We are a household-appliance brand and want a robot vacuum and mop with a self-emptying dock, to sell in Europe under our own name.
A contract maker will build it, for homes where nobody wants to handle dust every week.

1. Volume: 60,000 sets a year. Factory cost: at most €120 a set, tooling apart.
2. The robot sweeps, vacuums and mops hard floors in one pass, including along skirting boards.
3. It passes under furniture with 120 mm clear, and passes and turns round between legs 400 mm apart. Soft bristles may brush against them.
4. It crosses door thresholds of 15 mm, stops short of stairs, and stops when anything touches its front half.
5. It finds its way, and its dock, in dark rooms.
6. Suction is 10 kPa at the fan. One charge covers 80 m² at the lowest suction. Recharging takes one night, 8 hours at most.
7. It holds at least 300 ml of dust and 150 ml of water.
8. The user empties it, fills it and takes out its brushes and mops without tools.
9. The dock runs on 230 V and draws 680 W. It takes our 3 L throwaway bag, whose stiff collar is 70.4 mm wide and 2 mm thick.
10. Without its cord, the dock is at most 300 mm wide, 200 mm deep and 350 mm high. Nothing may lie on the floor before it while the robot is out.
11. The whole set weighs at most 7 kg.
12. It must pass EN 60335-1 and EN 60335-2-2.
13. The maker is a general appliance contractor with its own toolroom, assembly lines and electronics line. It and its suppliers offer sheet-metal work, die casting, turning, springs, plastic and rubber moulding, extrusion, blow moulding, plating, converted foam and textiles, and the usual trade in motors, bearings and batteries.

---

**Between the chair legs**

Two gaps set the robot's outline: 120 mm in height and 400 mm in width, with a turn on the spot. A body with a square front could carry a wider brush. To turn inside a 400 mm circle, though, its corners must stay within 200 mm of the turning point. At 350 mm wide, the front could then reach only √(200² - 175²) = 97 mm ahead of it, which leaves a seventh less floor area than a 350 mm disc. I need that area for battery, tank and mops, so the body is round, with the wheel axle through its centre.

A camera alone fails in the dark, and wheel counting drifts. I use a turning laser that looks out between 88 and 96 mm, just above the 85 mm deck. The turret ends at 105 mm.

The wheel wells leave 206 mm between them. A 160 mm roller fits there with its gears and end bearing. Ahead of the wheels it could be longer, but it would push the battery back. The tank, fan and mop drives already lie behind the axle, so the 400 g battery goes 83 mm ahead of it. That still isn't enough with the mops off. A steel bar over the caster, 46 × 40 × 12 mm or about 170 g, keeps at least 2 N on it. A rear roller would take load from the tyres, and the mop pads leave only 2 mm between them.

**Grip, not torque, limits the drive**

Each wheel sits on an arm that pivots 59 mm ahead of the axle and drops 28 mm. With fixed wheels, a skid resting on a threshold would lift the tyres off the floor. A tension spring presses each tyre down with 6 N.

A brushed motor lies in the pivot and drives through 4 × 4 × 3.75 = 60:1. The wheel turns at 82 rpm, which is 0.3 m/s on a 70 mm tyre. Rated torque gives 0.4/0.035 = 11 N per wheel. Two tyres at 6 N and a friction of 0.7 hold only 8 N together, so they slip first.

At the 0.9 N m peak the last mesh carries 0.9/0.018 = 50 N. On a 4.4 mm face of module 0.8, with a form factor of 0.28, that is about 51 MPa. This is close to what acetal bears, so the motor current is limited and the gears need a life test. Acetal and nylon gears alternate. The output shaft runs in two sintered bushes.

The roller turns at 1,300 rpm through 6:1. It rides on a carrier that floats about 5 mm, so the fins follow the floor. If 3 N rests on it at a friction of 0.8, it needs 3 × 0.8 × 0.021 = 0.05 N m, against 0.07 rated. Its drive end has two ball bearings and its other end one. A rubber bellows joins the moving carrier to a fixed frame, so the tank's seal stays still.

For mopping, a dragged cloth costs less but doesn't scrub. I use two 124 mm pads, each turned by its own bought gearmotor and sprung to 3 N. With a mean friction radius of 43 mm and a friction of 0.8, a pad needs 0.10 N m, against 0.2 rated.

**Moving the dust twice**

The robot could empty through its belly onto a ramp, but a ramp would lie on the floor while the robot is out. So the port is in the rear wall and the robot backs into a shallow recess. The tank lifts out upward, clear of that port. Silicone flaps cover its inlet and its emptying window.

The room for the robot's port and contacts leaves 105 mm of depth low in the dock. A 3 L bag there, 145 mm high, would be 197 mm wide. With the 92 mm motor housing beside it that makes 289 mm, before walls and circuit board. A taller, narrower bag or a deeper dock could fit, but above the port the dock's full depth is free, right under the lid. The bag therefore goes above the motor, and a riser with a 27.6 mm bore feeds it. If fluff needs 20 m/s to rise, the motor must move 20 × 598 mm² = 12 L/s.

Docking must not ask for more than the tyres' 8 N. Two charging blades press with 2 N each, and I allow another 2 N for the foam round the port. Mops at rest would add 2 × 3 × 0.8 = 4.8 N, so they must turn until the robot is home. The roller must be off by then, as it would push forward with 3 × 0.8 = 2.4 N. Backing in, the tyres cross the mops' wet track, where they need a friction of at least 6/12 = 0.5, still to be tried. No brake holds the robot there, only friction in its gears and under any mops, which I must test.

**What 60,000 a year asks of the pieces**

Most pieces are injection moulded, the large ones mainly in ABS, with walls near 2 mm and draft along the pull. Side openings such as vents, keyholes and the port need slides. The dock's shells, bag chamber and motor housing are flame-retardant ABS, because mains runs inside. Polycarbonate serves for the deck panel, the fascia and the windows.

The cost aim keeps the travel and roller motors brushed. It also makes both wheel arms share their gears, cover, wheel and tyre; only the case and hood are handed. The riser and the roller's core are straight tubes, sawn from extrusion, so neither needs a mould with a long core.

I buy the motors, blower, pump, ball bearings, sensors, battery and pleated filters.

**Wires, building and service**

Each wheel lead meets its arm about 10 mm from the pivot axis, so it shifts only 5 mm over the full drop. The laser head gets power through coils and returns data by light, so no wire winds up. The top cover's leads have enough slack to be plugged in with the cover held 70 mm up. In the dock, a motor plug like the supply's could be swapped with it in repair, and the motor would run past its relay. So the motor's plug has a shape that fits no other socket.

Wheel arms, carrier, laser unit and tank are built on the bench. The chassis takes the caster, weight, wheels, carrier, ducts, drives and sensors, then the main board, rear wall and top cover. The bumper slides on from the front, and its lower strip is screwed on from below. Battery, bottom cover, roller and mops follow from underneath. Four screws give access to the battery. The dock is built upward from its lower shell: docking face, boards and motor, then upper shell, bag chamber and lid.

**Check against the brief**

- Cost: not costed. A priced parts list must hold it to €120 before tooling starts. Brushed motors, shared wheel parts and sawn tubes serve it.
- One pass: missed along skirting boards, elsewhere to be tested. When the robot drives straight, its pads end 50 mm short of the flank, so it must swing its tail to the wall to mop there. Will you accept that, or pay for a driven arm that moves the right mop out to the wall? The side brush reaches 16 mm past the right flank only. A 2 mm strip between the pads stays unwiped. The next lane, 80 mm over, must cover it. The mops don't lift, so the robot must avoid carpet while they are on.
- Gaps: met. The robot is 105 mm high and 352 mm long, and, side brush apart, turns in a circle of 357 mm, which the mop pads set. The brush's soft rubber arms sweep about 380 mm, and only its bristles reach further.
- Thresholds: missed on friction alone. A 70 mm tyre needs √(35² - 20²)/20 = 1.4 at a square edge, so coarser lugs must hook it, which trials must prove. The bumper's lower edge clears 19.8 mm, its screw heads clear 17.4 mm, and skids lift the nose, but grip is scarce, so the push up their 36° slope must be worked out. With the mops on, I estimate 6.7 N on each wheel against the spring's 6 N, so the arms rest on their stops and barely spring.
- Stairs and touch: missed as drawn, otherwise to be tested. Six sensors watch for edges. With none behind, the robot could back down a stair onto someone, so two of them look down 93 mm behind the axle. With 6 N of grip, its 3.5 kg stop from 0.3 m/s within 3.5 × 0.3²/(2 × 6) = 0.026 m, or 26 mm. The front sensors look down only 16 mm ahead of the caster's contact, so it would run over the edge. They must move forward, or the speed drop below √(2 × 6 × 0.016/3.5) = 0.23 m/s. The bumper trips after 1.5 of its 4 mm. Furniture with an edge 85 to 105 mm up would meet the turret instead, which needs a switch of its own.
- Dark rooms: to be tested.
- Suction: met by the blower's 10 kPa rating.
- Area: to be tested. At 0.3 m/s, with half the 160 mm path lost to overlap, 80 m² takes 56 minutes. The battery's 75 Wh then allows 81 W.
- Recharging: to be timed. 5.2 Ah at 1 A takes 5.2 hours plus the taper.
- Contents: met, at about 380 ml of dust for the 300 asked and 200 ml of water for 150.
- No tools: met. A screw in the side brush would need a driver, so a magnet holds its hub on the steel shaft, with about 5 N by estimate. Trials must show that thresholds don't pull it off. Roller, mops, tank and filter come out by hand.
- Dock power and bag: power is met by rating, the bag's 3 L is missed. The motor takes 650 W and the supply nearly 30 W. The holder fits the collar, but clear of the walls the bag has only about 21,100 mm² × 129 mm = 2.7 L. For 3 L the chamber must grow about 13 mm taller, which the dock's height allows.
- Dock size: met, at 260 × 181 × 305 mm against 300 × 200 × 350, with nothing on the floor before it. The open lid leans 24 mm behind the back, so the dock can't stand tight against a wall.
- Mass: 6.3 kg by estimate, to be weighed.
- Safety standards: to be tested.

One more weak spot remains. The warp of the large mouldings is still to be settled, by a mould-flow calculation before their moulds are cut.

**Not yet in the model**

The model that follows has neither coarser tyre lugs nor a driven mop arm. The arm waits for your answer. The lugs hold up the release until trials have set their depth and spacing. So do the turret's switch, the cure for the stairs and the taller bag chamber, which aren't in the model yet either.

design.py (build123d, millimetres) builds the pieces and their assembly, and ends with product, the parts list, where each made piece names the folder of its shop programs. Its other words: bodies: what moves as one, the first standing still; joins: how the copies of a body hold; joints: a tree, each at 0 in the pose drawn; stops: copies that meet at the end of a range; couples: gears, screws, belts and cables; followers: pushed along until they touch; springs: their two ends; cables: drawn only; order: each copy with the way it comes from, and how far; show: about six seconds of the product at work; bends: pressed aside as the other moves; limbs: a latch, tab or flap that bends as part of its piece; yearly: how many are made in a year; spec: the ratings, loads, sizes and flows of such a product; turn: leaves its place by turning; drives: what moves each axis. Part 1 of 5:

FILE: design.py
"""Robot vacuum and mop with a laser turret, backed into its self-emptying dock.

The origin lies on the floor under the robot's centre. The robot faces -y, so its own left is +x.
"""
from functools import cache
from math import acos, asin, atan2, cos, degrees, hypot, pi, radians, sin, tan

from build123d import *


# ---- mouldings and screws
WALL, DRAFT, LEAST_DRAFT = 2.0, 1.0, 0.6
BOSS_D, PILOT_D, PILOT_DEPTH, CLEAR_D = 6.4, 2.3, 8.6, 3.2  # tapping screw 2.9 x 9.5
SMALL_BOSS_D, SMALL_PILOT_D, SMALL_CLEAR_D = 5.0, 1.7, 2.4  # tapping screw 2.2 x 6.5
DOCK_BOSS_D, DOCK_PILOT_D, DOCK_CLEAR_D = 7.4, 2.8, 3.8  # tapping screw 3.5 x 13
PRESS, LAND, LEAD_IN = 0.04, 2.8, 4  # a seat in plastic: interference where it is pressed, length without draft, angle of the rest
PIN_PRESS, BUSH_PRESS, GLUE = 0.03, 0.09, 0.15  # interference of the gear pins and of the bushes; play of a glued seat
SIDES = (1, -1)

# ---- robot: outside
BODY_R, HEIGHT, SKIRT_Z, LEAN = 175, 105, 20, 3.5
BUMPER_R, BUMPER_Y, BUMPER_TRAVEL, BUMPER_END, BUMPER_LIP_R, BUMPER_SHOULDER, BUMPER_TOP = 173, -4, 4, 11.5, 154, 79.4, 81.3
STRIP_TOP, STRIP_END, STRIP_INNER_R, WALL_BOSS_R, WALL_BOSS_TOP = 26, -50, 163.5, 168, 34
STRIP_SCREW_ANGLES, REAR_SCREW_ANGLES = (-24, -56, -124, -156), (45, 70, 110, 135)
WINDOW_W, WINDOW_H, WINDOW_Z, WINDOW_Y = 72, 33, 55, -162.5
KEYHOLE_W, KEYHOLE_H, KEYHOLE_Y, KEYHOLE_Z = 22, 40, -30, 50.5
REAR_START, VENT_COLUMNS, VENT_ROWS, VENT_FIRST, VENT_STEP, VENT_Z, VENT_PITCH = 12.5, 15, 10, 7.5, 1.7, 53, 4.4
COVER_R, COVER_FRONT_R, LEDGE_R, LEDGE_Z, COVER_UNDER, SEAT_Z, DECK_Z = 164, 150, 160, 76, 80.8, 82.6, 85
PANEL_W, PANEL_FRONT, PANEL_REAR, PANEL_SIDE_R, PANEL_END_R, PANEL_CORNER = 209, -150, 132, 520, 146, 56
BUTTON_W, BUTTON_L, BUTTON_Y, KEY_PITCH = 21, 42, -105, 20
TURRET_Y, TURRET_W, TURRET_R, FOOT_W, CAP_W, CAP_T = -19, 72, 27, 80, 66, 0.5
SLIT_Z0, SLIT_Z1, TURRET_POST, TURRET_SCREW = 88, 96, 3.4, 28.7

# ---- robot: chassis
FLOOR_Z, FLOOR_TOP, FRONT_R, REAR_R, MOUNT_Z = 22, 24, 163, 171.5, 32
COVER_SCREWS = [(s * x, y) for x, y in ((80, -76), (45, 114), (66, -125)) for s in SIDES]
COVER_SCREW_Z, MAGNET_Z = 76.5, 78.9
BOTTOM_SCREWS = [(s * x, y) for x, y in ((56, -55), (52, -112)) for s in SIDES]
BELLY_Z, BELLY_R, BELLY_REAR = 12.3, 143, -47
FRONT_PEG, SIDE_PEG, PEG_D, BUMPER_SWAY = (74, -139), (151, -52), 4, 2.5
BUMPER_YAW = degrees(BUMPER_TRAVEL / (2 * SIDE_PEG[0]))  # one end home, the other out
WEIGHT, WEIGHT_Y, WEIGHT_Z, WEIGHT_SCREW_X = (46, 40, 12), -126, 47.5, 14  # flat bar 40 x 12
LEAF_Y, LEAF_Z, LEAF_W, LEAF_T, LEAF_ROOT, LEAF_TIP, LEAF_SCREW = -160.6, 30, 8, 0.4, 16, 58, 10
FLAG_X, FLAG_Y, FLAG_Z, FLAG_EAR, FLAG_TRIP, FLAG_SLOT = 76, -141, 41, 8, 1.5, 8
PACK, PACK_Y, PACK_ROOF = (135, 38, 38), -83, 53  # eight 18650 cells, 4S2P
PACK_SOCKET, PACK_SOCKET_EAR, PACK_PITCH, SKID_X = (78, -55.5), 12.5, 3.96, 25.5
BOARD_T, BOARD_Z, BOARD_X, BOARD_FRONT, BOARD_REAR, BOARD_CUT = 1.6, 64, 72, -134, -64, 25
BOARD_SCREWS = [(s * x, y) for x, y in ((64, -69), (30, -120)) for s in SIDES]
KEY_BOARD, KEY_BOARD_Z, KEY_SCREW_X, KEY_H, KEY_TRAVEL, KEY_GAP, KEY_STEM_D, ROCKER_GAP = (46, 36), 72.4, 18, 4.3, 0.35, 0.1, 2.8, 1.4
ROCK = degrees(asin((KEY_GAP + KEY_TRAVEL) / (KEY_PITCH / 2 + KEY_STEM_D / 2)))  # the key stops the rocker; its flange would allow half as much again
PLUGS = {  # mouths of the sockets round the main board's edge
    **{name: (x, BOARD_REAR) for name, x in (("fan", -51), ("right mop", -38), ("charge", -29), ("homing", -19), ("lidar", -7), ("speaker", 3), ("pump", 11), ("left mop", 19.5), ("roller", 29), ("battery", 41))},
    **{name: (x, BOARD_FRONT) for name, x in (("brush", -34), ("right nose", -20), ("camera", 0), ("left nose", 20))},
    **{f"{side} {name}": (s * BOARD_X, y) for s, side in zip(SIDES, ("left", "right")) for name, y in (("wheel", -88), ("flank", -102))}}
KEYS_PLUG, PLUG_Z = (40, -94), 68
CHARGE_PITCH = 2  # JST PH, three ways: the charging wires take the outer two
CAMERA_Y, CAMERA_EAR, CAMERA_Z = -152, 31, 48
CLIFFS = [(54, -140, 201), (-54, -140, -21), (154, -6, 90), (-154, -6, 90), (133, 93, 125), (-133, 93, 55)]  # x, y, way of the ear; the last two look past the mops
CLIFF_EAR, WALL_SENSOR, WALL_SENSOR_EAR, DOWEL = 15, (153.5, -33), 13, 4
CARPET, CARPET_D = (84, -96), 16
SPEAKER, SPEAKER_EAR = (150, 60), 21
CONTACT_X, CONTACT_Z, CONTACT_SEAT, CONTACT_HEAD, CONTACT_DOME, CONTACT_SHANK = 56, 62, 162.2, (9, 2.8), 6.5, (4.5, 8)
EYE_X, EYE_D, EYE_L, EYE_SEAT, EYE_STOP_D = 38, 7, 8, 164, 5

# ---- drive wheels
TYRE_D, TYRE_W, RIM_D, TRACK, TREADS = 70, 18, 60, 232, 18
WHEEL_STAGES = ((0.5, 12, 48), (0.7, 12, 48), (0.8, 12, 45))  # module, pinion, wheel: 60 to 1
ROLLER_STAGES = ((0.6, 16, 52), (0.8, 20, 37))  # 6 to 1
SHIFT, BACKLASH = 0.3, 0.15
WHEEL_SHAFTS = [sum(m * (a + b) / 2 for m, a, b in WHEEL_STAGES[:k]) for k in range(4)]
ROLLER_SHAFTS = [sum(m * (a + b) / 2 for m, a, b in ROLLER_STAGES[:k]) for k in range(3)]
ARM, AXLE_Z, PIVOT_Z, CASE_X = WHEEL_SHAFTS[-1], TYRE_D / 2, 40, 126
ARM_TILT = degrees(asin((PIVOT_Z - AXLE_Z) / ARM))
PIVOT_Y, ARM_DROP = -ARM * cos(radians(ARM_TILT)), 29
CASE_H, CASE_RADII, JOURNAL_D, STUB_D, AXLE_D, BUSH = 12, (15.2, 20.2, 21.4), 28, 8, 8, (11, 5)
CASE_SCREWS = [(-9.5, 0), (74, 18), (74, -18)]
GEAR_PIN_D, MOTOR_D, MOTOR_L = 2, 24.4, 31
FACE_370, FACE_385, FACE_300 = (6.4, 2, 3, 17), (10, 2.3, 2.5, 16), (6.4, 2, 2, 17)  # faces of the motors of these sizes: boss, shaft, thread, distance of the holes
EAR_LEAN, EAR_R, EAR_W, EAR_T, EAR_TOP = 14, 31, 4.4, 11.5, 24.8
WELL_X0, WELL_X1, WELL_Y0, WELL_Y1, HOOD_TOP = 105, 143, -76, 38, 61
HOOD_SCREWS, DROP_SWITCH = [(111, 45), (137, 45), (133, -83)], (118, -41.5)
SWITCH_T, SWITCH_PITCH, LEVER_PIVOT, LEVER_L, LEVER_FREE = 6.4, 9.5, (-3.5, 7.65), 14.5, 18  # Omron SS-5GL-F, from the middle of its two holes
SPRING_X, SPRING_Y0, SPRING_Y1, SPRING_D, SPRING_WIRE = 134, -62.9, 9.1, 7, 0.8
HOOK_EYE_D, HOOK_EYE_T, HOOK_LAND = 2.6, 2.4, 1.7  # the spring's hooks, 5.4 inside, pass through this hole and round its land

# ---- caster
CASTER_Y, CASTER_TRAIL, CASTER_D, CASTER_W, CASTER_WELL_D, CASTER_ROOF, CASTER_BOSS_TOP = -131, 7, 22, 16, 43, 34, 45
STEM, STEM_HEAD = (4, 21), (7, 1.5)

# ---- roller and its carrier
ROLLER_Y, ROLLER_D, ROLLER_L, CORE_D, CORE_WALL, FINS, SQUARE = -12, 42, 160, 20, 1.5, 6, 6
ROLLER_Z = ROLLER_D / 2
CARRIER_X0, CARRIER_X1, CARRIER_W, CARRIER_RIM, CARRIER_TOP = -100, 84, 49.4, 6, 46
FLOAT_Y, FLOAT_Z, FLOAT_ARM_X, FLOAT_PIN_D, SADDLE_X, FLOAT, SINK = -53, 32, 29, 5, 32, 6, 1.2
KEEPER_SCREW_X, THROAT_W, THROAT_Z0, THROAT_Z1, THROAT_END = 44, 44, 30, 48, 13.2
THROAT_FRAME_W, THROAT_FRAME_Y, THROAT_FRAME_TOP, BELLOWS_FOLD = 64, 20.5, 56, 5.5
LATCH_X, LATCH_W, LATCH_RAMP = 58, 12, 0.6
DRIVE_LEAN, DRIVE_RADII, DRIVE_EARS = 30, (15.4, 18.6, 18.2), (-43.6, 17)
DRIVE_SCREWS = [(-10.5, 0), (31.6, 20.6), (31.6, -20.6)]
ROLLER_MOTOR_D, ROLLER_MOTOR_L, PEG_END, CAP_X0, CAP_X1, IDLE_BEARING_X = 27.7, 38, 89.4, -89.4, -81.7, -87
SOCKET_BOSS_D, SOCKET_BEARING, STUB_BEARING = 22, (12, 18, 4), (4, 9, 4)  # 6701 and 684: bore, outside, width

# ---- side brush and mops
BRUSH, BRUSH_ANGLE, BRUSH_DROOP, BRUSH_Z, BRUSH_KNEE, BRUSH_ARM = (-116, -91), 248.5, 19, 16.7, 26, 41
TUFT_ROOT, TUFT_OUT, TUFT_TIP = 7, 16, 51  # from the knee of the arm
HUB_D, HUB_Z0, HUB_Z1, HUB_RING_D = 11, 12, FLOOR_Z - 0.6, 16
BRUSH_MOTOR_WAY, BRUSH_MOTOR_OFFSET, BRUSH_EARS = -27, 25, [(22, 18), (24, -18)]
MOP_X, MOP_Y, MOP_D, MOP_T, MOP_DISC_D, MOP_HEX, MOP_STEM_TOP = 63, 98, 124, 5, 116, 9, 31
MOP_MOTOR_WAY, MOP_MOTOR_OFFSET, MOP_EARS = 18, 36, [(24, 18.5), (24, -18.5)]
MOP_DROP, MOP_RISE, MOP_FLANGE, MOP_DRAINS = 2, 3.5, (32, 33), (26, 39, 52)
PUMP, PUMP_EARS, NOZZLES = (65, 140), [(-7, -12), (3, 12)], [(s * 72, 118) for s in SIDES]

# ---- tank, ducts and fan
TANK_X, TANK_FRONT, TANK_REAR, NECK_X, NECK_REAR, TANK_Z0, TANK_Z1, TANK_WALL = 90, 24, 80, 45, 101, 15, 79, 1.8
DIVIDER_X, DIVIDER_T, INLET_Z, EMPTY_Z, PORT_Z, FILLER, FILLER_D, LID_SEAL_GAP = 27, 2, 40.5, 33, 33.5, (73, 52), 16, 1.4
TANK_LID_T, WELD_RIDGE, RAMP_FOOT = 1.6, 0.4, 70
INLET_FLAP, EMPTY_FLAP = (42, 14, 1, 4.5, 60), (40, 10, 1.6, 7.5, 85)  # window, thickness, width of the strip that holds it, opening angle
FLAP_LAP, FLAP_PEG_X, FLAP_PEG_D, FLAP_HINGE, BARB_H = 1.3, 12, 2.2, 0.5, 0.7
OUTLET, WATER_X, WATER_Z = (-34, 18, 42.5, 50.5), 34, 33.5
PORT_W, PORT_H, DUCT_FRONT, DUCT_END, FLANGE_X, PLENUM_TOP = 42, 12, 102.3, 173.5, 40, 52.5
SEAL_T, LIP_T, LIP_PRESS = 0.85, 1.2, 0.35  # lips lean by 45 degrees, and LIP_T is measured along the sheet
DUCT_SCREWS, DUCT_Z = [(s * 44, 128) for s in SIDES], 40.5
FAN_Y, FAN_Z, FAN_D, FAN_H, FAN_INLET_D, FAN_EAR_Z = 135, 54.2, 61, 15, 30, 62
FAN_EAR_ANGLES, FAN_EAR_R, FAN_NOZZLE = (25, 138, 228), 35, (-38, 24)
EXHAUST_Z, EXHAUST_R, EXHAUST_FOAM, GRILLE, GRILLE_X, GRILLE_PITCH = FAN_Z + FAN_H / 2, 165.5, (47, 19, 6), (31, 3.4), -98, 5

# ---- lidar
LIDAR_BASE_Z, LIDAR_MOTOR_X, BELT_Z, BELT_CORD, BELT_SEAT_D, PULLEY_D = 68, -44, 75.2, 1.5, 58, 8.5
TABLE_Z, HEAD_Z0, HEAD_Z1, HEAD_D, LENS_X, LENS_Z, OPTICS_SCREW = 72, 76.5, 99.5, 62, 11, 92, (14, -3.5)

# ---- dock: outside
DOCK_W, DOCK_FRONT, DOCK_BACK, DOCK_H, DOCK_WALL, DOCK_FOOT = 260, 160, 326, 305, 2.6, 2
DOCK_FRONT_R, DOCK_SIDE_R, DOCK_BACK_R, DOCK_WIDEST, DOCK_CORNER, DOCK_REAR_CORNER = 280, 1500, 2400, 240, 24, 15
DOCK_SEAM, DOCK_DECK, LID_Z0, LID_Z1, TRAY_FLOOR, GAP = 166, 293.6, 294, 302, 301.5, 0.4
NOSE_TOP, NOSE_BACK, FACE_X, RECESS_X, RECESS_Y, RECESS_TOP = 145, 221, 111, 85, 178, 126
BEACON_W, BEACON_H, BEACON_Z, BEACON_Y, BEACON_SCREW_X = 72, 30, 93, 182.5, 44
FASCIA_W, FASCIA_Z0, FASCIA_Z1, FASCIA_PROUD, FASCIA_CORNER = 243, 124, 290, 3.5, 30
FASCIA_MIDDLE = (FASCIA_Z0 + FASCIA_Z1) / 2
FASCIA_TABS = [(s * 70, z) for z in (274, 182) for s in SIDES]
CATCH_W, CATCH_GAP, CATCH_TRAVEL, HOOK_Y, CATCH_BACK = 44, 50, 2, 170, 184

# ---- dock: inside
NOSE_SCREW_Z, STANDOFF_Y, DRIVER_D = (45, 125), 210, 7.2
FACE_SCREWS, PANEL_SCREWS = [(s * 97, z) for z in NOSE_SCREW_Z for s in SIDES], [(118, z) for z in NOSE_SCREW_Z]
BEACON_BOARD_Y, BEACON_LEAD_X, BEAM_X, BEAM_MASK_T, BEAM_SLIT, BEAM_OPENING, BEAM_WINDOW_T = 186.5, 19, 34, 1.8, 1, (10, 14), 1.2
HINGE_Y, HINGE_Z, HINGE_END, HINGE_BORE, KNUCKLE_W, TAIL, LID_OPEN, LID_PLATE = 327.55, 297.5, 103, 3.2, 22, 8, 95, (295, 296.6)
KNUCKLES, LID_SEAL_T, LID_SEAL_W = range(-80, 81, 40), 2, 3.2
RISER_Y, RISER_D, RISER_WALL, RISER_Z0, RISER_Z1, SOCKET_DEPTH = 204, 30, 1.2, 46, 246, 8
BAG_INLET_Z, INLET_D, PLATE_Y, COLLAR_Y, COLLAR_Z, COLLAR, HOLDER_Z0, HOLDER_Z1 = 264, 25, 221, 222.6, 258, (70.4, 2), RISER_Z1 - SOCKET_DEPTH, 285
INLET_SEAL_D, INLET_SEAL_Y, TONGUE, TONGUES = 37, 220.3, (1.6, 4), [(s * 22, 188) for s in SIDES]
MOUTH_Y, MOUTH_EAR_X, MOUTH_EAR_Y = 177, 31, 188
BLADE_ROOT_Y, BLADE_TAIL_X, BLADE_SCREW_X, BLADE_LEGS, BLADE_W, BLADE_T, BLADE_PRESS = 187, 24, 32, (50, 64), 10, 0.5, 0.4
CHAMBER_Z, CHAMBER_FRONT, CHAMBER_INSET, CHAMBER_WALL, BAG_Z0, BAG_Z1, MOTOR_FILTER = 149, 178, 10, 3, 159, 288, (55, 61, 3)
SUCTION_Y, HOUSING_W, HOUSING_Z0, HOUSING_Z1, HOUSING_POST, SUCTION_Z0, SUCTION_Z1 = 271, 92, 16, 146, 35, 30, 137
HOUSING_WALL, LEAD_NOTCH = 2.2, 10
HOUSING_SCREWS = [(s * 52, SUCTION_Y + t * 34) for s in SIDES for t in SIDES]
EXHAUST_W, EXHAUST_H = 50, 70
DOCK_BOARD, DOCK_BOARD_AT, DOCK_BOARD_HOLES, DOCK_BOARD_REST, DOCK_BOARD_Z, SUPPLY_AT, SUPPLY_SCREW_X = (64, 58), (91, 257), [(-28, -8), (28, -8)], (29, 25), 14, (86, 302), 23
CORD, BAG_SWITCH, BAG_SWITCH_Y, BAG_LEAD, BAG_LEAD_D, NOSE_LEAD = (80, 56), (22, 229), 221.3, (48, 227.5), 8, (76, 50)
CATCH_SPRING, CATCH_SPRING_Z = (3, 0.35, 12), LID_PLATE[1] + 1.55  # outside, wire, fitted length
DOCK_PLUGS = {"motor": (-19, 21), "mains": (0, 21), "supply": (19, 21), "beacon": (-20, -24.5), "contacts": (-9, -24.5), "bag": (1, -22.5), "19 V": (12, -24.5)}
DOCK_FEET = [(s * 100, y) for y in (204, 300) for s in SIDES]


# ---------------------------------------------------------------- sketches and features
def polar(r, angle, centre=(0, 0)):
    return centre[0] + r * cos(radians(angle)), centre[1] + r * sin(radians(angle))


def turned(points, angle, centre):
    return [polar(hypot(x, y), angle + degrees(atan2(y, x)), centre) for x, y in points]


def both(points):
    """The points and their mirror images across the middle of the product."""
    return [(s * x, y) for s in SIDES for x, y in points]


def disc(d, *centres):
    with BuildSketch() as sketch:
        with Locations(*(centres or [(0, 0)])):
            Circle(d / 2)
    return sketch.sketch


def rect(x0, x1, y0, y1, r=0):
    with BuildSketch() as sketch:
        with Locations(((x0 + x1) / 2, (y0 + y1) / 2)):
            Rectangle(abs(x1 - x0), abs(y1 - y0))
        if r:
            fillet(sketch.vertices(), r)
    return sketch.sketch


def tile(w, h, r=0, at=(0, 0)):
    return rect(at[0] - w / 2, at[0] + w / 2, at[1] - h / 2, at[1] + h / 2, r)


def slot(a, b, d):
    with BuildSketch() as sketch:
        with Locations(((a[0] + b[0]) / 2, (a[1] + b[1]) / 2)):
            SlotCenterToCenter(hypot(b[0] - a[0], b[1] - a[1]), d, rotation=degrees(atan2(b[1] - a[1], b[0] - a[0])))
    return sketch.sketch


def oblong(w, h, at=(0, 0)):
    dx, dy = max(w - h, 0) / 2, max(h - w, 0) / 2
    return slot((at[0] - dx, at[1] - dy), (at[0] + dx, at[1] + dy), min(w, h))


def hexagon(across_flats):
    with BuildSketch() as sketch:
        RegularPolygon(across_flats / 2, 6, major_radius=False)
    return sketch.sketch


def polygon(*corners):
    """Corners are (x, y), or (x, y, radius) where they are rounded."""
    with BuildSketch() as sketch:
        Polygon(*[c[:2] for c in corners], align=None)
        for x, y, r in (c for c in corners if len(c) == 3):
            fillet(sketch.vertices().sort_by_distance((x, y, 0))[0], r)
    return sketch.sketch


def rounded(outline, r, keep=lambda v: True):
    """The outline with its sharp corners rounded."""
    face = outline.faces()[0]
    ways = lambda v: [e.tangent_at(int((e @ 1 - Vector(v)).length < 1e-4)) for e in face.edges() if min((e @ k - Vector(v)).length for k in (0, 1)) < 1e-4]
    sharp = [v for v in face.vertices() if keep(v) and len(w := ways(v)) == 2 and w[0].cross(w[1]).length > 0.05]
    return Sketch([face.fillet_2d(r, sharp)])


def hull(*circles):
    """The outline of a taut band round circles (x, radius) that lie along the x axis."""
    leans = [degrees(acos((r0 - r1) / (x1 - x0))) for (x0, r0), (x1, r1) in zip(circles, circles[1:])]
    with BuildSketch() as sketch:
        with BuildLine():
            for s in SIDES:
                for (x0, r0), (x1, r1), a in zip(circles, circles[1:], leans):
                    Line(polar(r0, s * a, (x0, 0)), polar(r1, s * a, (x1, 0)))
                for (x, r), a, b in zip(circles[1:], leans, leans[1:]):
                    ThreePointArc(*[polar(r, s * t, (x, 0)) for t in (a, (a + b) / 2, b)])
            for (x, r), a, middle in ((circles[0], leans[0], 180), (circles[-1], leans[-1], 0)):
                ThreePointArc(*[polar(r, t, (x, 0)) for t in (a, middle, -a)])
        make_face()
    return sketch.sketch


def teeth(module, count, shift, phase=0):
    """Involute spur teeth, 20 degrees; one tooth points along the angle phase."""
    pitch, pressure = module * count / 2, radians(20)
    base, tip, root = pitch * cos(pressure), pitch + module * (1 + shift), pitch - module * (1.25 - shift)
    involute = lambda a: tan(a) - a
    half = lambda r: degrees((pi / 2 + 2 * shift * tan(pressure) - BACKLASH / 2) / count + involute(pressure) - involute(acos(min(base / r, 1))))
    foot = max(base, root)
    radii = (foot, (foot + tip) / 2, tip)
    with BuildSketch() as sketch:
        with BuildLine():
            edges = []
            for k in range(count):
                a = phase + k * 360 / count
                edges += [Edge.make_three_point_arc(*[polar(r, a + s * half(r)) for r in radii]) for s in SIDES]
                edges.append(Edge.make_line(polar(tip, a - half(tip)), polar(tip, a + half(tip))))
                edges.append(Edge.make_line(polar(root, a + half(foot)), polar(root, a + 360 / count - half(foot))))
                if foot > root:
                    edges += [Edge.make_line(polar(root, a + s * half(foot)), polar(foot, a + s * half(foot))) for s in SIDES]
            add(edges)
        make_face()
    return sketch.sketch


def strip_section(path, t, r):
    """A strip t thick along its middle line, bent to an inside radius r."""
    with BuildSketch() as sketch:
        with BuildLine():
            ways = [(Vector(b) - Vector(a)).normalized() for a, b in zip(path, path[1:])]
            left = [Vector(-w.Y, w.X) for w in ways]
            mitres = [left[0], *((a + b) / (1 + a.dot(b)) for a, b in zip(left, left[1:])), left[-1]]
            faces = [[Vector(p) + m * (s * t / 2) for p, m in zip(path, mitres)] for s in SIDES]
            Polyline(*faces[0], *faces[1][::-1], close=True)
        make_face()
        for k, (a, b) in enumerate(zip(ways, ways[1:]), 1):
            for s, face in zip(SIDES, faces):
                fillet(sketch.vertices().sort_by_distance(face[k])[0], r if s * a.cross(b).Z > 0 else r + t)
    return sketch.sketch


def prism(outline, start, end, draft=DRAFT, along="z"):
    """The outline extruded from start to end, narrowing by the draft. Along x it is drawn in (y, z), along y in (x, z)."""
    plane, way = {"x": (Plane.YZ, 1), "y": (Plane.XZ, -1), "z": (Plane.XY, 1)}[along]
    solids = []
    for face in (f for part in (outline if isinstance(outline, list) else [outline]) for f in part.faces()):
        rise = way * (end - start)
        solid = Solid.extrude(face, (0, 0, rise))
        if draft:
            solid = solid.draft(solid.faces().sort_by(Axis.Z)[1:-1], Plane.XY, draft if rise > 0 else -draft)
        solids.append(plane.offset(way * start) * solid)
    return solids[0] if len(solids) == 1 else Compound(solids)


def pad(outline, start, end, draft=DRAFT, along="z"):
    add(prism(outline, start, end, draft, along))


def pad_both(outline, low, parting, high, draft=DRAFT, along="z"):
    """A pad that is drafted both ways from the mould's parting."""
    add([prism(outline, parting, end, draft, along) for end in (low, high)])


def pocket(outline, start, end, draft=DRAFT, along="z"):
    add(prism(outline, start, end, draft, along), mode=Mode.SUBTRACT)


def holes(d, centres, start, end, along="z"):
    pocket(disc(d, *centres), start, end, 0, along)


def pilots(d, centres, start, end, along="z"):
    """Cored holes; the deep ones are drafted."""
    if abs(end - start) > 3.5:
        pocket(disc(d + 0.1, *centres), start, end, LEAST_DRAFT, along)
    else:
        holes(d, centres, start, end, along)


def landed(outline, root, tip, draft):
    knee = root + (LAND if tip > root else -LAND)
    return [prism(outline, root, knee, 0), prism(outline, knee, tip, draft)]


def spigot(outline, root, tip):
    """Straight where it grips, then tapered as a lead-in."""
    add(landed(outline, root, tip, LEAD_IN))


def socket(outline, bottom, mouth):
    """Straight where it grips, then flared as a lead-in."""
    add(landed(outline, bottom, mouth, -LEAD_IN), mode=Mode.SUBTRACT)


def bosses(centres, base, top, d=BOSS_D, pilot=PILOT_D, depth=PILOT_DEPTH, along="z"):
    pad(disc(d, *centres), base, top, LEAST_DRAFT, along)
    pilots(pilot, centres, top, top + (depth if top < base else -depth), along)


def spun(*corners, arc=360):
    """A section (radius, z) revolved about z."""
    return Solid.revolve(Plane.XZ * polygon(*corners).faces()[0], arc, Axis.Z)


# ---------------------------------------------------------------- robot: covers
def leaning(r, z, z0=SKIRT_Z):
    """The radius at height z of a side wall that has radius r at its lower edge."""
    return r - (z - z0) * tan(radians(LEAN))


def bumper_cone(inset, z0=SKIRT_Z - 1, z1=80):
    return spun((0, z0), (leaning(BUMPER_R - inset, z0), z0), (leaning(BUMPER_R - inset, z1), z1), (0, z1))


def wall_bosses(angles, reach, bottom):
    """Screw bosses low on the inside of a side wall."""
    pad([Rot(0, 0, a) * (disc(BOSS_D, (WALL_BOSS_R, 0)) + rect(WALL_BOSS_R, reach, -2.4, 2.4)) for a in angles], WALL_BOSS_TOP, bottom, LEAST_DRAFT)
    pilots(PILOT_D, [polar(WALL_BOSS_R, a) for a in angles], bottom, bottom + PILOT_DEPTH)


def keyhole():
    low = KEYHOLE_Z - (KEYHOLE_H - KEYHOLE_W) / 2
    return disc(KEYHOLE_W - 2, (KEYHOLE_Y, low)) + slot((KEYHOLE_Y + 1.5, low), (KEYHOLE_Y + 1.5, KEYHOLE_Z + KEYHOLE_H / 2 - 8.5), 15)


def bumper_drum(inset):
    """The solid that the bumper is the skin of."""
    r, shoulder, lip = BUMPER_R - inset, BUMPER_SHOULDER - inset, BUMPER_TOP - inset
    return spun((0, SKIRT_Z), (r, SKIRT_Z), (leaning(r, shoulder), shoulder, 4.5 - inset), (BUMPER_LIP_R, lip), (0, lip)).rotate(Axis.Z, 90)


def make_bumper():
    top, far = BUMPER_TOP + 0.7, BUMPER_R + 5
    with BuildPart() as bumper:
        add(bumper_drum(0) - bumper_drum(WALL))
        holes(2 * BUMPER_LIP_R, [(0, 0)], SKIRT_Z, top)
        add(prism(polygon((-far, SKIRT_Z - 1), (BUMPER_END, SKIRT_Z - 1), (BUMPER_END - 2, top, 5), (-far, top)), -far, far, 0, "x"), mode=Mode.INTERSECT)
        pocket(rect(-far, far, -far, STRIP_END), SKIRT_Z - 1, STRIP_TOP + 0.3, 0)
        # funnel of the obstacle sensor's window
        add(prism(oblong(WINDOW_W + 3, WINDOW_H + 3, (0, WINDOW_Z)), -BUMPER_R, WINDOW_Y, 10, "y") & bumper_cone(1))
        pocket(oblong(WINDOW_W + 0.5, WINDOW_H + 0.5, (0, WINDOW_Z)), -BUMPER_R - 1, WINDOW_Y + 1, 14, "y")
        # keyholes of the wall sensors
        for s in SIDES:
            add(prism(oblong(KEYHOLE_W, KEYHOLE_H, (KEYHOLE_Y, KEYHOLE_Z)), s * 160, s * far, 0, "x") - bumper_cone(0.7), mode=Mode.SUBTRACT)
            pocket(keyhole(), s * 160, s * far, 0, "x")
            # flag that breaks the beam of a bumper switch
            add(prism(tile(2, 6, 0, (s * FLAG_X, FLAG_Z)), -156, FLAG_Y - BUMPER_Y, LEAST_DRAFT, "y") & bumper_cone(1))
        wall_bosses(STRIP_SCREW_ANGLES, BUMPER_R - 1.9, FLOOR_Z - 0.2)
    return bumper.part


def make_bumper_strip():
    z0, z1, far = FLOOR_Z - 0.2 - WALL, FLOOR_Z - 0.2, BUMPER_R + 5
    (fx, fy), (sx, sy) = [(x, y - BUMPER_Y) for x, y in (FRONT_PEG, SIDE_PEG)]
    kite = offset(polygon((0, 0), (-BUMPER_SWAY, -BUMPER_SWAY), (0, -BUMPER_TRAVEL), (BUMPER_SWAY, -BUMPER_SWAY)), PEG_D / 2 + 0.02)
    roomy = tile(PEG_D + 2 * BUMPER_SWAY + 0.6, PEG_D + BUMPER_TRAVEL + 0.6, PEG_D / 2, (0, -BUMPER_TRAVEL / 2))
    with BuildPart() as strip:
        add(spun((STRIP_INNER_R, z0), (BUMPER_R, z0), (BUMPER_R - 0.3, STRIP_TOP), (BUMPER_R - 1.6, STRIP_TOP), (BUMPER_R - 1.7, z1), (STRIP_INNER_R, z1)).rotate(Axis.Z, 90))
        pocket(rect(-far, far, STRIP_END - GAP, far), STRIP_TOP + 1, z0 - 1, 0)
        # The bumper floats on four pegs. The side pegs stand in kite-shaped windows, whose flanks centre it, turn a push from the side into
        # travel backward and let it swing about the far peg; the front pegs have room all round
        tabs = [tab for s in SIDES for tab in (rect(s * (fx - 8), s * (fx + 8), fy - 20, fy + 6, 3), rect(s * (sx - 7.5), s * (sx + 16), sy - 10, sy + 6, 3))]
        pad([tab & disc(2 * (STRIP_INNER_R + 4)) for tab in tabs], z0, z1, 0)
        pocket([Pos(s * x, y) * window for s in SIDES for x, y, window in ((sx, sy, kite), (fx, fy, roomy))], z0, z1, 0)
        holes(CLEAR_D, [polar(WALL_BOSS_R, a) for a in STRIP_SCREW_ANGLES], z0, z1)
    return strip.part


def make_front_window():
    with BuildPart() as window:
        pad(oblong(WINDOW_W - 1, WINDOW_H - 1), 0, 1.5, 0)
    return window.part


def make_side_window():
    """Lies against the inside of the bumper, drawn on the +x axis."""
    with BuildPart() as window:
        add(bumper_cone(WALL) - bumper_cone(WALL + 1.4))
        add(prism(oblong(KEYHOLE_W + 7, KEYHOLE_H + 5, (0, KEYHOLE_Z)), 160, BUMPER_R, 0, "x"), mode=Mode.INTERSECT)
    return window.part


def rear_drum(inset):
    """The solid behind the bumper that the rear wall is the skin of."""
    top, start = 80.2 - inset, REAR_START + inset
    with BuildPart() as drum:
        add(spun((0, FLOOR_Z), (BODY_R - inset, FLOOR_Z), (leaning(BODY_R - inset, top, FLOOR_Z), top, 7 - inset), (COVER_R - 8, top + 2), (0, top + 2)).rotate(Axis.Z, -90))
        pocket(polygon((start, FLOOR_Z - 1), (start + 1.1, DECK_Z), (-BODY_R - 5, DECK_Z), (-BODY_R - 5, FLOOR_Z - 1)), -BODY_R - 5, BODY_R + 5, 0, "x")
        fillet([e for e in drum.faces().sort_by(Axis.Y)[0].edges() if e.center().Z > FLOOR_Z + 1], 4.5 - inset)
    return drum.part


def vent_holes():
    """(y, z, diameter): the holes grow toward the middle of the field."""
    field = []
    for i in range(VENT_COLUMNS):
        for j in range(VENT_ROWS):
            u, v = 2 * i / (VENT_COLUMNS - 1) - 1, 2 * j / (VENT_ROWS - 1) - 1
            z = VENT_Z + v * VENT_PITCH * (VENT_ROWS - 1) / 2
            field.append((leaning(BODY_R, z, FLOOR_Z) * sin(radians(VENT_FIRST + i * VENT_STEP)), z, round(1.1 + 1.4 * (1 - u ** 4) * (1 - v * v), 1)))
    return field


def make_rear_wall():
    contacts, eyes = both([(CONTACT_X, CONTACT_Z)]), both([(EYE_X, CONTACT_Z)])
    with BuildPart() as wall:
        add(rear_drum(0))
        add(rear_drum(WALL), mode=Mode.SUBTRACT)
        holes(2 * COVER_R + 2 * GAP, [(0, 0)], FLOOR_Z - 1, DECK_Z)
        wall_bosses(REAR_SCREW_ANGLES, BODY_R - WALL + 0.4, FLOOR_TOP)
        # emptying port, seats of the charging studs and of the homing receivers
        pocket(tile(PORT_W + 7, 2 * (PORT_Z + PORT_H / 2 + 3.5 - FLOOR_Z), 0, (0, FLOOR_Z)), 165, BODY_R + 1, 0, "y")
        seats = [prism(disc(CONTACT_HEAD[0] + 4, *contacts), BODY_R, CONTACT_SEAT - 2.6, LEAST_DRAFT, "y"), prism(disc(8, *contacts), CONTACT_SEAT, CONTACT_SEAT - 6, LEAST_DRAFT, "y"),
                 prism(disc(EYE_D + 3.6, *eyes), BODY_R, EYE_SEAT - 4, LEAST_DRAFT, "y")]
        add([solid & rear_drum(1) for seat in seats for solid in seat.solids()])
        holes(CONTACT_HEAD[0] + 0.4, contacts, CONTACT_SEAT, BODY_R, "y")
        holes(CONTACT_SHANK[0] - PRESS, contacts, 150, BODY_R, "y")
        holes(EYE_D + GLUE, eyes, EYE_SEAT - EYE_L, EYE_SEAT, "y")
        holes(EYE_STOP_D, eyes, EYE_SEAT, BODY_R, "y")  # shades the receiver to 30 degrees each way
        pocket([oblong(*GRILLE, (GRILLE_X, EXHAUST_Z + k * GRILLE_PITCH)) for k in (-1, 0, 1)], BODY_R, 110, 0, "y")  # the fan blows out here
        field = [disc(d, (y, z)) for y, z, d in vent_holes()]
        for s in SIDES:
            pocket(field, s * 140, s * (BODY_R + 1), 0, "x")
    return wall.part


def panel_outline(inset=0):
    middle = (PANEL_FRONT + PANEL_REAR) / 2
    sides = [disc(2 * (PANEL_SIDE_R - inset), (s * (PANEL_W / 2 - PANEL_SIDE_R), middle)) for s in SIDES]
    ends = [disc(2 * (PANEL_END_R - inset), (0, y)) for y in (PANEL_FRONT + PANEL_END_R, PANEL_REAR - PANEL_END_R)]
    return rounded(sides[0] & sides[1] & ends[0] & ends[1], PANEL_CORNER - inset)


def tank_outline(inset=0):
    x, neck, rear, r = TANK_X - inset, NECK_X - inset, TANK_REAR - inset, 5 - inset
    half = [(x, TANK_FRONT + inset, r + 3), (x, rear, r + 3), (neck, rear, 4 + inset), (neck, NECK_REAR - inset, r)]
    return polygon(*half, *[(-a, b, c) for a, b, c in half[::-1]])


def cover_outline(inset=0):
    rear = disc(2 * (COVER_R - inset)) & rect(-BODY_R, BODY_R, REAR_START + 1 + inset, BODY_R)
    plain = disc(2 * (COVER_FRONT_R - inset), (0, BUMPER_Y)) + rear
    return rounded(rounded(plain, 6 + inset, lambda v: abs(v.X) < COVER_FRONT_R + 3), 5 - inset)


def turret_screws(y=0):
    return [(s * TURRET_SCREW, y + t * TURRET_SCREW) for s in SIDES for t in SIDES]


def make_top_cover():
    crown = spun((0, LEDGE_Z), (COVER_R + 1, LEDGE_Z), (COVER_R + 1, 81.1), (125, 84, 600), (0, 84))
    hollow = spun((0, LEDGE_Z - 1), (COVER_R, LEDGE_Z - 1), (COVER_R, 79.2), (135, COVER_UNDER), (0, COVER_UNDER))
    with BuildPart() as cover:
        add(prism(cover_outline(), LEDGE_Z, DECK_Z) & crown)
        pad(disc(2 * LEDGE_R) & rect(-BODY_R, BODY_R, -BODY_R, REAR_START + 5), LEDGE_Z, LEDGE_Z + WALL, 0)  # the bumper's lip rides on this ledge
        add(prism(cover_outline(WALL), LEDGE_Z, DECK_Z) & hollow, mode=Mode.SUBTRACT)
        pocket(panel_outline(-0.3), SEAT_Z, DECK_Z, 0)
        # bay of the tank, notched for the ducts
        pad(tank_outline(-0.7 - TANK_WALL), COVER_UNDER, FLOOR_TOP)
        pocket(tank_outline(-0.75), SEAT_Z, FLOOR_TOP - 1)
        pocket(tile(THROAT_FRAME_W + 9, 10, 0, (0, TANK_FRONT)), FLOOR_TOP - 1, THROAT_FRAME_TOP + 0.3)  # holds the throat's frame down
        pocket(tile(2 * FLANGE_X + 2, 10, 0, (0, NECK_REAR)), FLOOR_TOP - 1, PLENUM_TOP + 2.5)
        # screw cups, which also take the panel's magnets
        pad(disc(12.8, *COVER_SCREWS), COVER_UNDER + 0.5, COVER_SCREW_Z - WALL)
        pocket(disc(9.2, *COVER_SCREWS), SEAT_Z, COVER_SCREW_Z)
        holes(CLEAR_D, COVER_SCREWS, COVER_SCREW_Z - WALL, COVER_SCREW_Z)
        holes(HEAD_D + 3, [(0, TURRET_Y)], COVER_UNDER, SEAT_Z)
        holes(6, turret_screws(TURRET_Y), COVER_UNDER, SEAT_Z)
        pocket(oblong(BUTTON_W + 0.5, BUTTON_L + 0.5, (0, BUTTON_Y)), COVER_UNDER, SEAT_Z, 0)
        bosses(both([(KEY_SCREW_X, BUTTON_Y)]), COVER_UNDER, KEY_BOARD_Z + BOARD_T, SMALL_BOSS_D, SMALL_PILOT_D, 6.5)
    return cover.part


def make_top_panel():
    with BuildPart() as panel:
        pad(panel_outline(), SEAT_Z, DECK_Z, 2)
        fillet(panel.faces().sort_by(Axis.Z)[-1].edges(), 1)
        pocket(tile(FOOT_W + 0.6, FOOT_W + 0.6, TURRET_R + 4.3, (0, TURRET_Y)), SEAT_Z, DECK_Z, 0)
        pocket(oblong(BUTTON_W + 0.6, BUTTON_L + 0.6, (0, BUTTON_Y)), SEAT_Z, DECK_Z, 0)
        bosses(COVER_SCREWS[:4], SEAT_Z, MAGNET_Z + 0.3, 8.6, 6 + GLUE, 1.7)  # magnet seats
    return panel.part


def make_button():
    flange, roof, board_top = COVER_UNDER - ROCKER_GAP, DECK_Z - 1.5, KEY_BOARD_Z + BOARD_T
    with BuildPart() as button:
        pad(oblong(BUTTON_W + 4, BUTTON_L + 4), flange - 1.2, flange, 0)
        pad(oblong(BUTTON_W, BUTTON_L), flange, DECK_Z)
        fillet(button.faces().sort_by(Axis.Z)[-1].edges(), 0.5)
        # it rocks between a ridge under the cover and two feet on the key board, and its stems press one key each
        pad(tile(BUTTON_W + 4, 1.2), flange, COVER_UNDER - 0.04, 0)
        pocket(oblong(BUTTON_W - 3, BUTTON_L - 3), flange - 1.2, roof)
        pad([tile(3, 1.6, 0, (s * (BUTTON_W / 2 - 2.5), 0)) for s in SIDES], roof, board_top + 0.04)
        pad(disc(KEY_STEM_D, *[(0, s * KEY_PITCH / 2) for s in SIDES]), roof, board_top + KEY_H + KEY_GAP, 0)
    return button.part


def turret_outline(w):
    return tile(w, w, TURRET_R + (w - TURRET_W) / 2)


def make_turret_guard():
    cap_z, inner = HEIGHT - 1 - CAP_T, TURRET_W - 4
    with BuildPart() as guard:
        pad(turret_outline(FOOT_W), SEAT_Z, DECK_Z + 0.6, 0)
        pad(turret_outline(FOOT_W), DECK_Z + 0.6, SLIT_Z0, 50)
        pad(turret_outline(TURRET_W + 0.6), SLIT_Z1, HEIGHT, 2)
        fillet(guard.faces().sort_by(Axis.Z)[-1].edges(), 1.2)
        add(prism(tile(FOOT_W, TURRET_POST) + tile(TURRET_POST, FOOT_W), SLIT_Z0, SLIT_Z1, 0) & prism(turret_outline(TURRET_W + 0.6), SLIT_Z0, SLIT_Z1, 0))
        pocket(turret_outline(inner), SEAT_Z, cap_z - WALL)
        pocket(turret_outline(FOOT_W - 3.6), SEAT_Z, DECK_Z - 0.2, 0)
        pocket(turret_outline(CAP_W + 0.4), cap_z, HEIGHT, 0)
        bosses(turret_screws(), DECK_Z, LIDAR_BASE_Z + WALL, 5.7, PILOT_D, 13)
    return guard.part


def make_turret_cap():
    with BuildPart() as cap:
        pad(turret_outline(CAP_W), 0, CAP_T, 0)
    return cap.part


# ---------------------------------------------------------------- dock: covers
def dock_plan(inset=0, front=None):
    """The dock's plan at its seam: four bowed sides with round corners."""
    front = DOCK_FRONT + inset if front is None else front
    sides = [disc(2 * (DOCK_SIDE_R - inset), (s * (DOCK_W / 2 - DOCK_SIDE_R), DOCK_WIDEST)) for s in SIDES]
    bow = disc(2 * (DOCK_FRONT_R - inset), (0, front + DOCK_FRONT_R - inset))
    plain = bow & sides[0] & sides[1] & disc(2 * (DOCK_BACK_R - inset), (0, DOCK_BACK - DOCK_BACK_R))
    return rounded(rounded(plain, DOCK_CORNER - inset, lambda v: v.Y < DOCK_WIDEST), max(DOCK_REAR_CORNER - inset, 3.2))


@cache
def dock_body(inset, end):
    """The dock's solid from its seam up or down to end."""
    return prism(dock_plan(inset), DOCK_SEAM, end, LEAST_DRAFT)


def dock_vents():
    return [oblong(3, 26, (-46 - 7 * k, z)) for k in range(7) for z in (36, 68)]


def lower_hollow():
    ceiling, wall, top = NOSE_TOP + DOCK_WALL, NOSE_BACK + DOCK_WALL, DOCK_SEAM + 1
    section = polygon((100, top), (100, ceiling), (wall, ceiling, 1), (wall + 1.4, 0), (400, 0), (400, top))
    return dock_body(DOCK_WALL, DOCK_FOOT + DOCK_WALL) & prism(section, -DOCK_W, DOCK_W, 0, "x")


def nose_room():
    floor = DOCK_FOOT + DOCK_WALL
    return prism(polygon((NOSE_BACK - 100, floor - 1), (NOSE_BACK, floor), (NOSE_BACK, NOSE_TOP), (NOSE_BACK - 100, NOSE_TOP + 1)), -DOCK_W, DOCK_W, 0, "x")


DOCK_BOARD_SCREWS = turned(DOCK_BOARD_HOLES, 0, DOCK_BOARD_AT)
SUPPLY_SCREWS = turned(both([(SUPPLY_SCREW_X, 0)]), 0, SUPPLY_AT)


def make_lower_shell():
    floor, far = DOCK_FOOT + DOCK_WALL, DOCK_W
    with BuildPart() as shell:
        add(dock_body(0, DOCK_FOOT))
        pad(dock_plan(1.5), DOCK_SEAM, DOCK_SEAM + 3, 0)  # lip for the upper shell
        add(lower_hollow(), mode=Mode.SUBTRACT)
        pocket(dock_plan(DOCK_WALL), DOCK_SEAM, DOCK_SEAM + 3, 0)
        # the docking face and the side panels fill this room
        add(nose_room(), mode=Mode.SUBTRACT)
        pocket(rect(-far, far, 150, NOSE_BACK) - (dock_plan(4.4) & rect(-far, far, RECESS_Y + 2.6, far)), DOCK_FOOT, floor + 1, 0)
        # stand of the motor housing, seat of the motor, bosses of the boards
        pad(tile(HOUSING_W, HOUSING_W, 10, (0, SUCTION_Y)) + tile(HOUSING_W - 20, 4, 0, (0, SUCTION_Y - HOUSING_W / 2)), floor, HOUSING_Z0)
        pocket(tile(HOUSING_W - 3.8, HOUSING_W - 3.8, 8, (0, SUCTION_Y)), HOUSING_Z0, floor)
        pad(disc(46, (0, SUCTION_Y)), floor, HOUSING_Z0)
        pocket(disc(42.4, (0, SUCTION_Y)), HOUSING_Z0, floor)
        bosses(HOUSING_SCREWS, floor, HOUSING_Z0, DOCK_BOSS_D, DOCK_PILOT_D, 11.8)
        bosses(DOCK_BOARD_SCREWS + SUPPLY_SCREWS, floor, DOCK_BOARD_Z)
        pad(disc(4, *turned(both([DOCK_BOARD_REST]), 0, DOCK_BOARD_AT)), floor, DOCK_BOARD_Z)  # posts bear the push on the mains sockets
        # ways for the riser, screws, leads, exhaust air and cord
        holes(RISER_D + 1.5, [(0, RISER_Y)], NOSE_TOP - 1, NOSE_TOP + DOCK_WALL)
        bosses(FACE_SCREWS + both(PANEL_SCREWS), NOSE_BACK, STANDOFF_Y, DOCK_BOSS_D + 0.6, DOCK_CLEAR_D + 0.2, NOSE_BACK + 6 - STANDOFF_Y, "y")
        holes(14, [NOSE_LEAD], NOSE_BACK, NOSE_BACK + 6, "y")
        pocket(dock_vents() + [disc(11 - PRESS, CORD)], DOCK_BACK - 12, DOCK_BACK, 0, "y")
        pocket(disc(DRIVER_D + 0.2, *FACE_SCREWS, *both(PANEL_SCREWS)), DOCK_BACK, DOCK_BACK - 15, LEAST_DRAFT, "y")  # screws and driver pass here to the docking face
    return shell.part

def make_upper_shell():
    ledge = DOCK_DECK - CHAMBER_WALL
    with BuildPart() as shell:
        add(dock_body(0, DOCK_DECK))
        add(dock_body(DOCK_WALL, ledge - WALL), mode=Mode.SUBTRACT)
        pocket(dock_plan(1.2), DOCK_SEAM, DOCK_SEAM + 3, 0)
        pocket(dock_plan(-1), DOCK_SEAM, DOCK_SEAM + GAP, 0)
        pocket(dock_plan(3.9), DOCK_DECK, ledge, 0)  # the bag chamber's rim lies here
        pocket(dock_plan(8), ledge, ledge - WALL, 0)
        pocket([tile(12.4, 3, 0, (x, z + (0.5 if z < FASCIA_MIDDLE else -0.5))) for x, z in FASCIA_TABS], DOCK_FRONT, DOCK_FRONT + 22, 0, "y")
    return shell.part


def make_docking_face():
    top, skin, far = NOSE_TOP - 0.1, 2.2, DOCK_W
    contacts, screws = both([(CONTACT_X, CONTACT_Z)]), both([(BEACON_SCREW_X, BEACON_Z)])
    mask, (beam_w, beam_h) = BEACON_Y + BEAM_MASK_T, BEAM_OPENING
    with BuildPart() as face:
        add(dock_body(0, DOCK_FOOT) - dock_body(skin, DOCK_FOOT - 1))
        add(prism(rect(-RECESS_X - skin, RECESS_X + skin, -20, RECESS_TOP + skin), DOCK_FRONT, RECESS_Y + skin, 3, "y") & dock_body(1, DOCK_FOOT))
        add(prism(rect(-FACE_X, FACE_X, 0, top), 150, NOSE_BACK - 20, 0, "y"), mode=Mode.INTERSECT)
        pocket(rect(-RECESS_X, RECESS_X, -20, RECESS_TOP), DOCK_FRONT - 1, RECESS_Y, 3, "y")
        # niche of the homing beacon
        pad(tile(BEACON_W + 4, BEACON_H + 4, 4, (0, BEACON_Z)), RECESS_Y + skin, mask, 3, "y")
        pocket(tile(BEACON_W, BEACON_H, 2, (0, BEACON_Z)), RECESS_Y, BEACON_Y, 3, "y")
        # Its floor is a mask: a slit cuts the middle beam to 10 degrees each way, and an edge straight ahead of each outer emitter ends its beam 4 short
        # of the receiver on that side, so that a robot which is off centre by more sees both outer beams with one receiver; ribs part the emitters
        pocket([tile(BEAM_SLIT, beam_h, 0, (0, BEACON_Z - 2)), *[tile(beam_w, beam_h, 0, c) for c in both([(BEAM_X - beam_w / 2, BEACON_Z - 2)])]], BEACON_Y, mask, 0, "y")
        pad([tile(1.2, BEACON_BOARD[1], 0, c) for c in both([(BEAM_X / 3, BEACON_Z)])], mask, BEACON_BOARD_Y - 0.1, 0, "y")
        # blocks of the charging blades
        pad([tile(27, 18, 3, c) for c in contacts], RECESS_Y, 169.5, 4, "y")
        pocket([tile(23, 14, 1.5, c) for c in contacts], RECESS_Y + skin, 171.5, 4, "y")
        pocket([tile(20, BLADE_W + 2, 0, c) for c in contacts], 169, 172, 0, "y")
        pocket(tile(PORT_W + 11, PORT_H + 11, 2, (0, PORT_Z)), RECESS_Y, RECESS_Y + skin, 0, "y")  # suction mouth
        bosses(both([(MOUTH_EAR_X, PORT_Z)]), RECESS_Y + skin, MOUTH_EAR_Y, along="y")
        bosses(screws, RECESS_Y + skin, BEACON_BOARD_Y, SMALL_BOSS_D, SMALL_PILOT_D, 7, "y")
        pad([rect(s * BLADE_TAIL_X, s * BLADE_SCREW_X, CONTACT_Z - 0.7, CONTACT_Z + 0.7) for s in SIDES], RECESS_Y + skin, BLADE_ROOT_Y, LEAST_DRAFT, "y")  # bears the blade's tail
        bosses(both([(BLADE_SCREW_X, CONTACT_Z)]), RECESS_Y + skin, BLADE_ROOT_Y, SMALL_BOSS_D, SMALL_PILOT_D, 7, "y")
        add([post & dock_body(1, DOCK_FOOT) for post in prism(disc(DOCK_BOSS_D + 0.4, *FACE_SCREWS), 172, STANDOFF_Y, LEAST_DRAFT, "y").solids()])
        pilots(DOCK_PILOT_D, FACE_SCREWS, STANDOFF_Y, STANDOFF_Y - 30, "y")
    return face.part


def panel_room(side):
    return prism(rect(side * (FACE_X + 0.1), side * DOCK_W, DOCK_FOOT, NOSE_TOP - 0.1), NOSE_BACK - GAP, 150, LEAST_DRAFT, "y")


def make_side_panel(side):
    with BuildPart() as panel:
        add(dock_body(0, DOCK_FOOT) - dock_body(2.2, DOCK_FOOT - 1))
        add(panel_room(1), mode=Mode.INTERSECT)
        add([post & dock_body(1, DOCK_FOOT) for post in prism(disc(DOCK_BOSS_D, *PANEL_SCREWS), 182, STANDOFF_Y, LEAST_DRAFT, "y").solids()])
        pilots(DOCK_PILOT_D, PANEL_SCREWS, STANDOFF_Y, STANDOFF_Y - 19, "y")
        if side < 0:
            mirror(about=Plane.YZ, mode=Mode.REPLACE)
    return panel.part


def make_beacon_window():
    with BuildPart() as window:
        pad(tile(BEACON_W - 0.8, BEACON_H - 0.8, 1.6), 0, BEAM_WINDOW_T, 0)
    return window.part


def fascia_outline(inset=0):
    top_r, bottom_r = 2000, 1100
    bows = disc(2 * (top_r - inset), (0, FASCIA_Z1 - top_r)) & disc(2 * (bottom_r - inset), (0, FASCIA_Z0 + bottom_r))
    return rounded(tile(FASCIA_W - 2 * inset, 2 * DOCK_H) & bows, FASCIA_CORNER - inset)


def bow_y(x, inset):
    """Where the dock's bowed front lies at x."""
    return DOCK_FRONT + DOCK_FRONT_R - ((DOCK_FRONT_R - inset) ** 2 - x * x) ** 0.5


def tab_root(x, z):
    """The inside of the upper shell at the outer edge of a fascia tab."""
    return bow_y(abs(x) + 6, DOCK_WALL + (z - DOCK_SEAM) * tan(radians(LEAST_DRAFT))) + 0.05


def bow(inset):
    return prism(disc(2 * (DOCK_FRONT_R - inset), (0, DOCK_FRONT + DOCK_FRONT_R)), FASCIA_Z0 - 20, FASCIA_Z1 + 20, 0)


def tab_groove(x, z, reach):
    """The upper shell's wall snaps into this groove of a tab."""
    out = 1 if z > FASCIA_MIDDLE else -1
    return prism(rect(x - 7, x + 7, DOCK_FRONT, tab_root(x, z)), z + out * 0.9, z + out * reach, 0) & bow((z - DOCK_SEAM) * tan(radians(LEAST_DRAFT)) - 0.02)


def make_fascia():
    with BuildPart() as fascia:
        add(prism(fascia_outline(), 200, 150, LEAST_DRAFT, "y") & bow(-FASCIA_PROUD))
        fillet(max(fascia.faces().filter_by(GeomType.CYLINDER), key=lambda f: f.area).edges(), 1.2)
        add(prism(fascia_outline(WALL), 200, 150, LEAST_DRAFT, "y") & bow(2.2 - FASCIA_PROUD), mode=Mode.SUBTRACT)
        for end in (DOCK_FOOT, DOCK_DECK):  # the rim follows the shells
            add(dock_body(-GAP, end), mode=Mode.SUBTRACT)
        # snap tabs
        for x, z in FASCIA_TABS:
            out, root = (1 if z > FASCIA_MIDDLE else -1), tab_root(x, z)
            barb = polygon((DOCK_FRONT, z - out), (root + 3, z - out * 0.8), (root + 3, z + out * 0.2), (root + 0.6, z + out * 1.5), (DOCK_FRONT, z + out * 1.7))
            add((prism(barb, x - 6, x + 6, 0, "x") & prism(tile(12, 10, 0, (x, z)), DOCK_FRONT, root + 4, LEAST_DRAFT, "y") & bow(1 - FASCIA_PROUD)) - tab_groove(x, z, 3))
    return fascia.part


def back_y(x, inset):
    """Where the dock's bowed back lies at x."""
    return DOCK_BACK - DOCK_BACK_R + ((DOCK_BACK_R - inset) ** 2 - x * x) ** 0.5


def lugs():
    """x from and to, and the front end, of the lugs between and beside the lid's knuckles."""
    spans = [(x + KNUCKLE_W / 2 + 0.3, min(x + KNUCKLES.step - KNUCKLE_W / 2 - 0.3, HINGE_END)) for x in KNUCKLES if x >= 0]
    return [(*sorted((s * x0, s * x1)), back_y(x0, CHAMBER_INSET + CHAMBER_WALL - LID_SEAL_W) + 0.6) for x0, x1 in spans for s in SIDES]


def half_bore(x0, x1, way):
    """A length of the hinge's bore that is open upward (way 1) or downward; in turn they hold the pin all round, and need no long core."""
    r, far = HINGE_BORE / 2, HINGE_Z + way * 4
    mouth = polygon((HINGE_Y - r, HINGE_Z), (HINGE_Y + r, HINGE_Z), (HINGE_Y + r + 0.1, far), (HINGE_Y - r - 0.1, far))
    return prism(disc(HINGE_BORE, (HINGE_Y, HINGE_Z)) + mouth, x0, x1, 0, "x")


def hinge_bores(x0, x1):
    third = (x1 - x0) / 3
    return [half_bore(x0 + k * third, x0 + (k + 1) * third, way) for k, way in enumerate((1, -1, 1))]


def knuckle_bores(x):
    return hinge_bores(x - KNUCKLE_W / 2 - 0.1, x + KNUCKLE_W / 2 + 0.1)


def knuckle_room(x):
    return prism(tile(KNUCKLE_W, 40, 0, (x, HINGE_Y)), LID_Z0, LID_Z1, LEAST_DRAFT)


def knuckle(x):
    """Its tail lies flat against the bowed back of the upper shell when the lid is open; the five tails share the load."""
    shell = dock_body(-0.02, HINGE_Z - 2.1).rotate(Axis((0, HINGE_Y, HINGE_Z), (1, 0, 0)), LID_OPEN)
    section = polygon((HINGE_Y - 6, LID_Z0), (HINGE_Y + 2, LID_Z0), (HINGE_Y + TAIL, LID_Z0 + 0.2), (HINGE_Y + TAIL, HINGE_Z), (HINGE_Y + 1.5, HINGE_Z + 3.2, 3), (HINGE_Y - 6, HINGE_Z + 3.2))
    return (prism(section, -DOCK_W, DOCK_W, 0, "x") & knuckle_room(x)) - shell


def make_lid():
    z0, z1 = LID_PLATE
    tray = TRAY_FLOOR - 1.8
    with BuildPart() as lid:
        pad(dock_plan(0.8), LID_Z0, LID_Z1)
        pocket(dock_plan(3), LID_Z1, z1)
        pocket(dock_plan(3), LID_Z0, z0, 0)
        # ribs under the tray, and guides of the catch
        rib = polygon((0.7, 198), (0.7, HINGE_Y - 34), (1.8, HINGE_Y - 20), (1.8, HINGE_Y - 5.5), (-1.8, HINGE_Y - 5.5), (-1.8, HINGE_Y - 20), (-0.7, HINGE_Y - 34), (-0.7, 198))  # thicker at the hinge
        pad([Pos(x + dx, 0) * rib for x in KNUCKLES for dx in (-9, -3, 3, 9)], z1, tray)
        pad([tile(2 * (KNUCKLES[-1] + 9), w, 0, (0, HINGE_Y - ahead)) for w, ahead in ((2.6, 14.6), (1.4, 40))], z1, tray)  # these spread the load over the knuckles
        pad(rect(-CATCH_W / 2 - 2, CATCH_W / 2 + 2, DOCK_FRONT + 12, CATCH_BACK + 8), z1, tray)
        pocket(rect(-CATCH_W / 2 - 0.25, CATCH_W / 2 + 0.25, DOCK_FRONT, CATCH_BACK + 6), tray, z1, 0)
        pocket(rect(-CATCH_GAP / 2, CATCH_GAP / 2, DOCK_FRONT - 1, DOCK_FRONT + 7), LID_Z0 - 1, LID_Z1 + 1, 0)
        pocket(rect(-6.3, 6.3, HOOK_Y, HOOK_Y + WALL + CATCH_TRAVEL), z0, z1, 0)
        # knuckles with tails that stop the open lid
        add([knuckle(x) for x in KNUCKLES])
        pocket([rect(x0 - 0.45, x1 + 0.45, front - 0.4, HINGE_Y + 2 * TAIL, 1) for x0, x1, front in lugs()], LID_Z1, LID_Z0 - 0.5, LEAST_DRAFT)
        add([bore for x in KNUCKLES for bore in knuckle_bores(x)], mode=Mode.SUBTRACT)
    return lid.part


def make_hinge_pin():
    """The thicker length under the head is knurled, and grips in the outer lug."""
    length, r, grip = HINGE_END - 5, HINGE_BORE / 2 - 0.1, HINGE_BORE / 2 + PRESS / 2
    with BuildPart() as pin:
        add(spun((0, -length), (r, -length, 0.4), (r, -10.5), (grip, -10), (grip, 0), (2.5, 0, 0.2), (2.5, 1.2, 0.4), (0, 1.2)))
    return pin.part
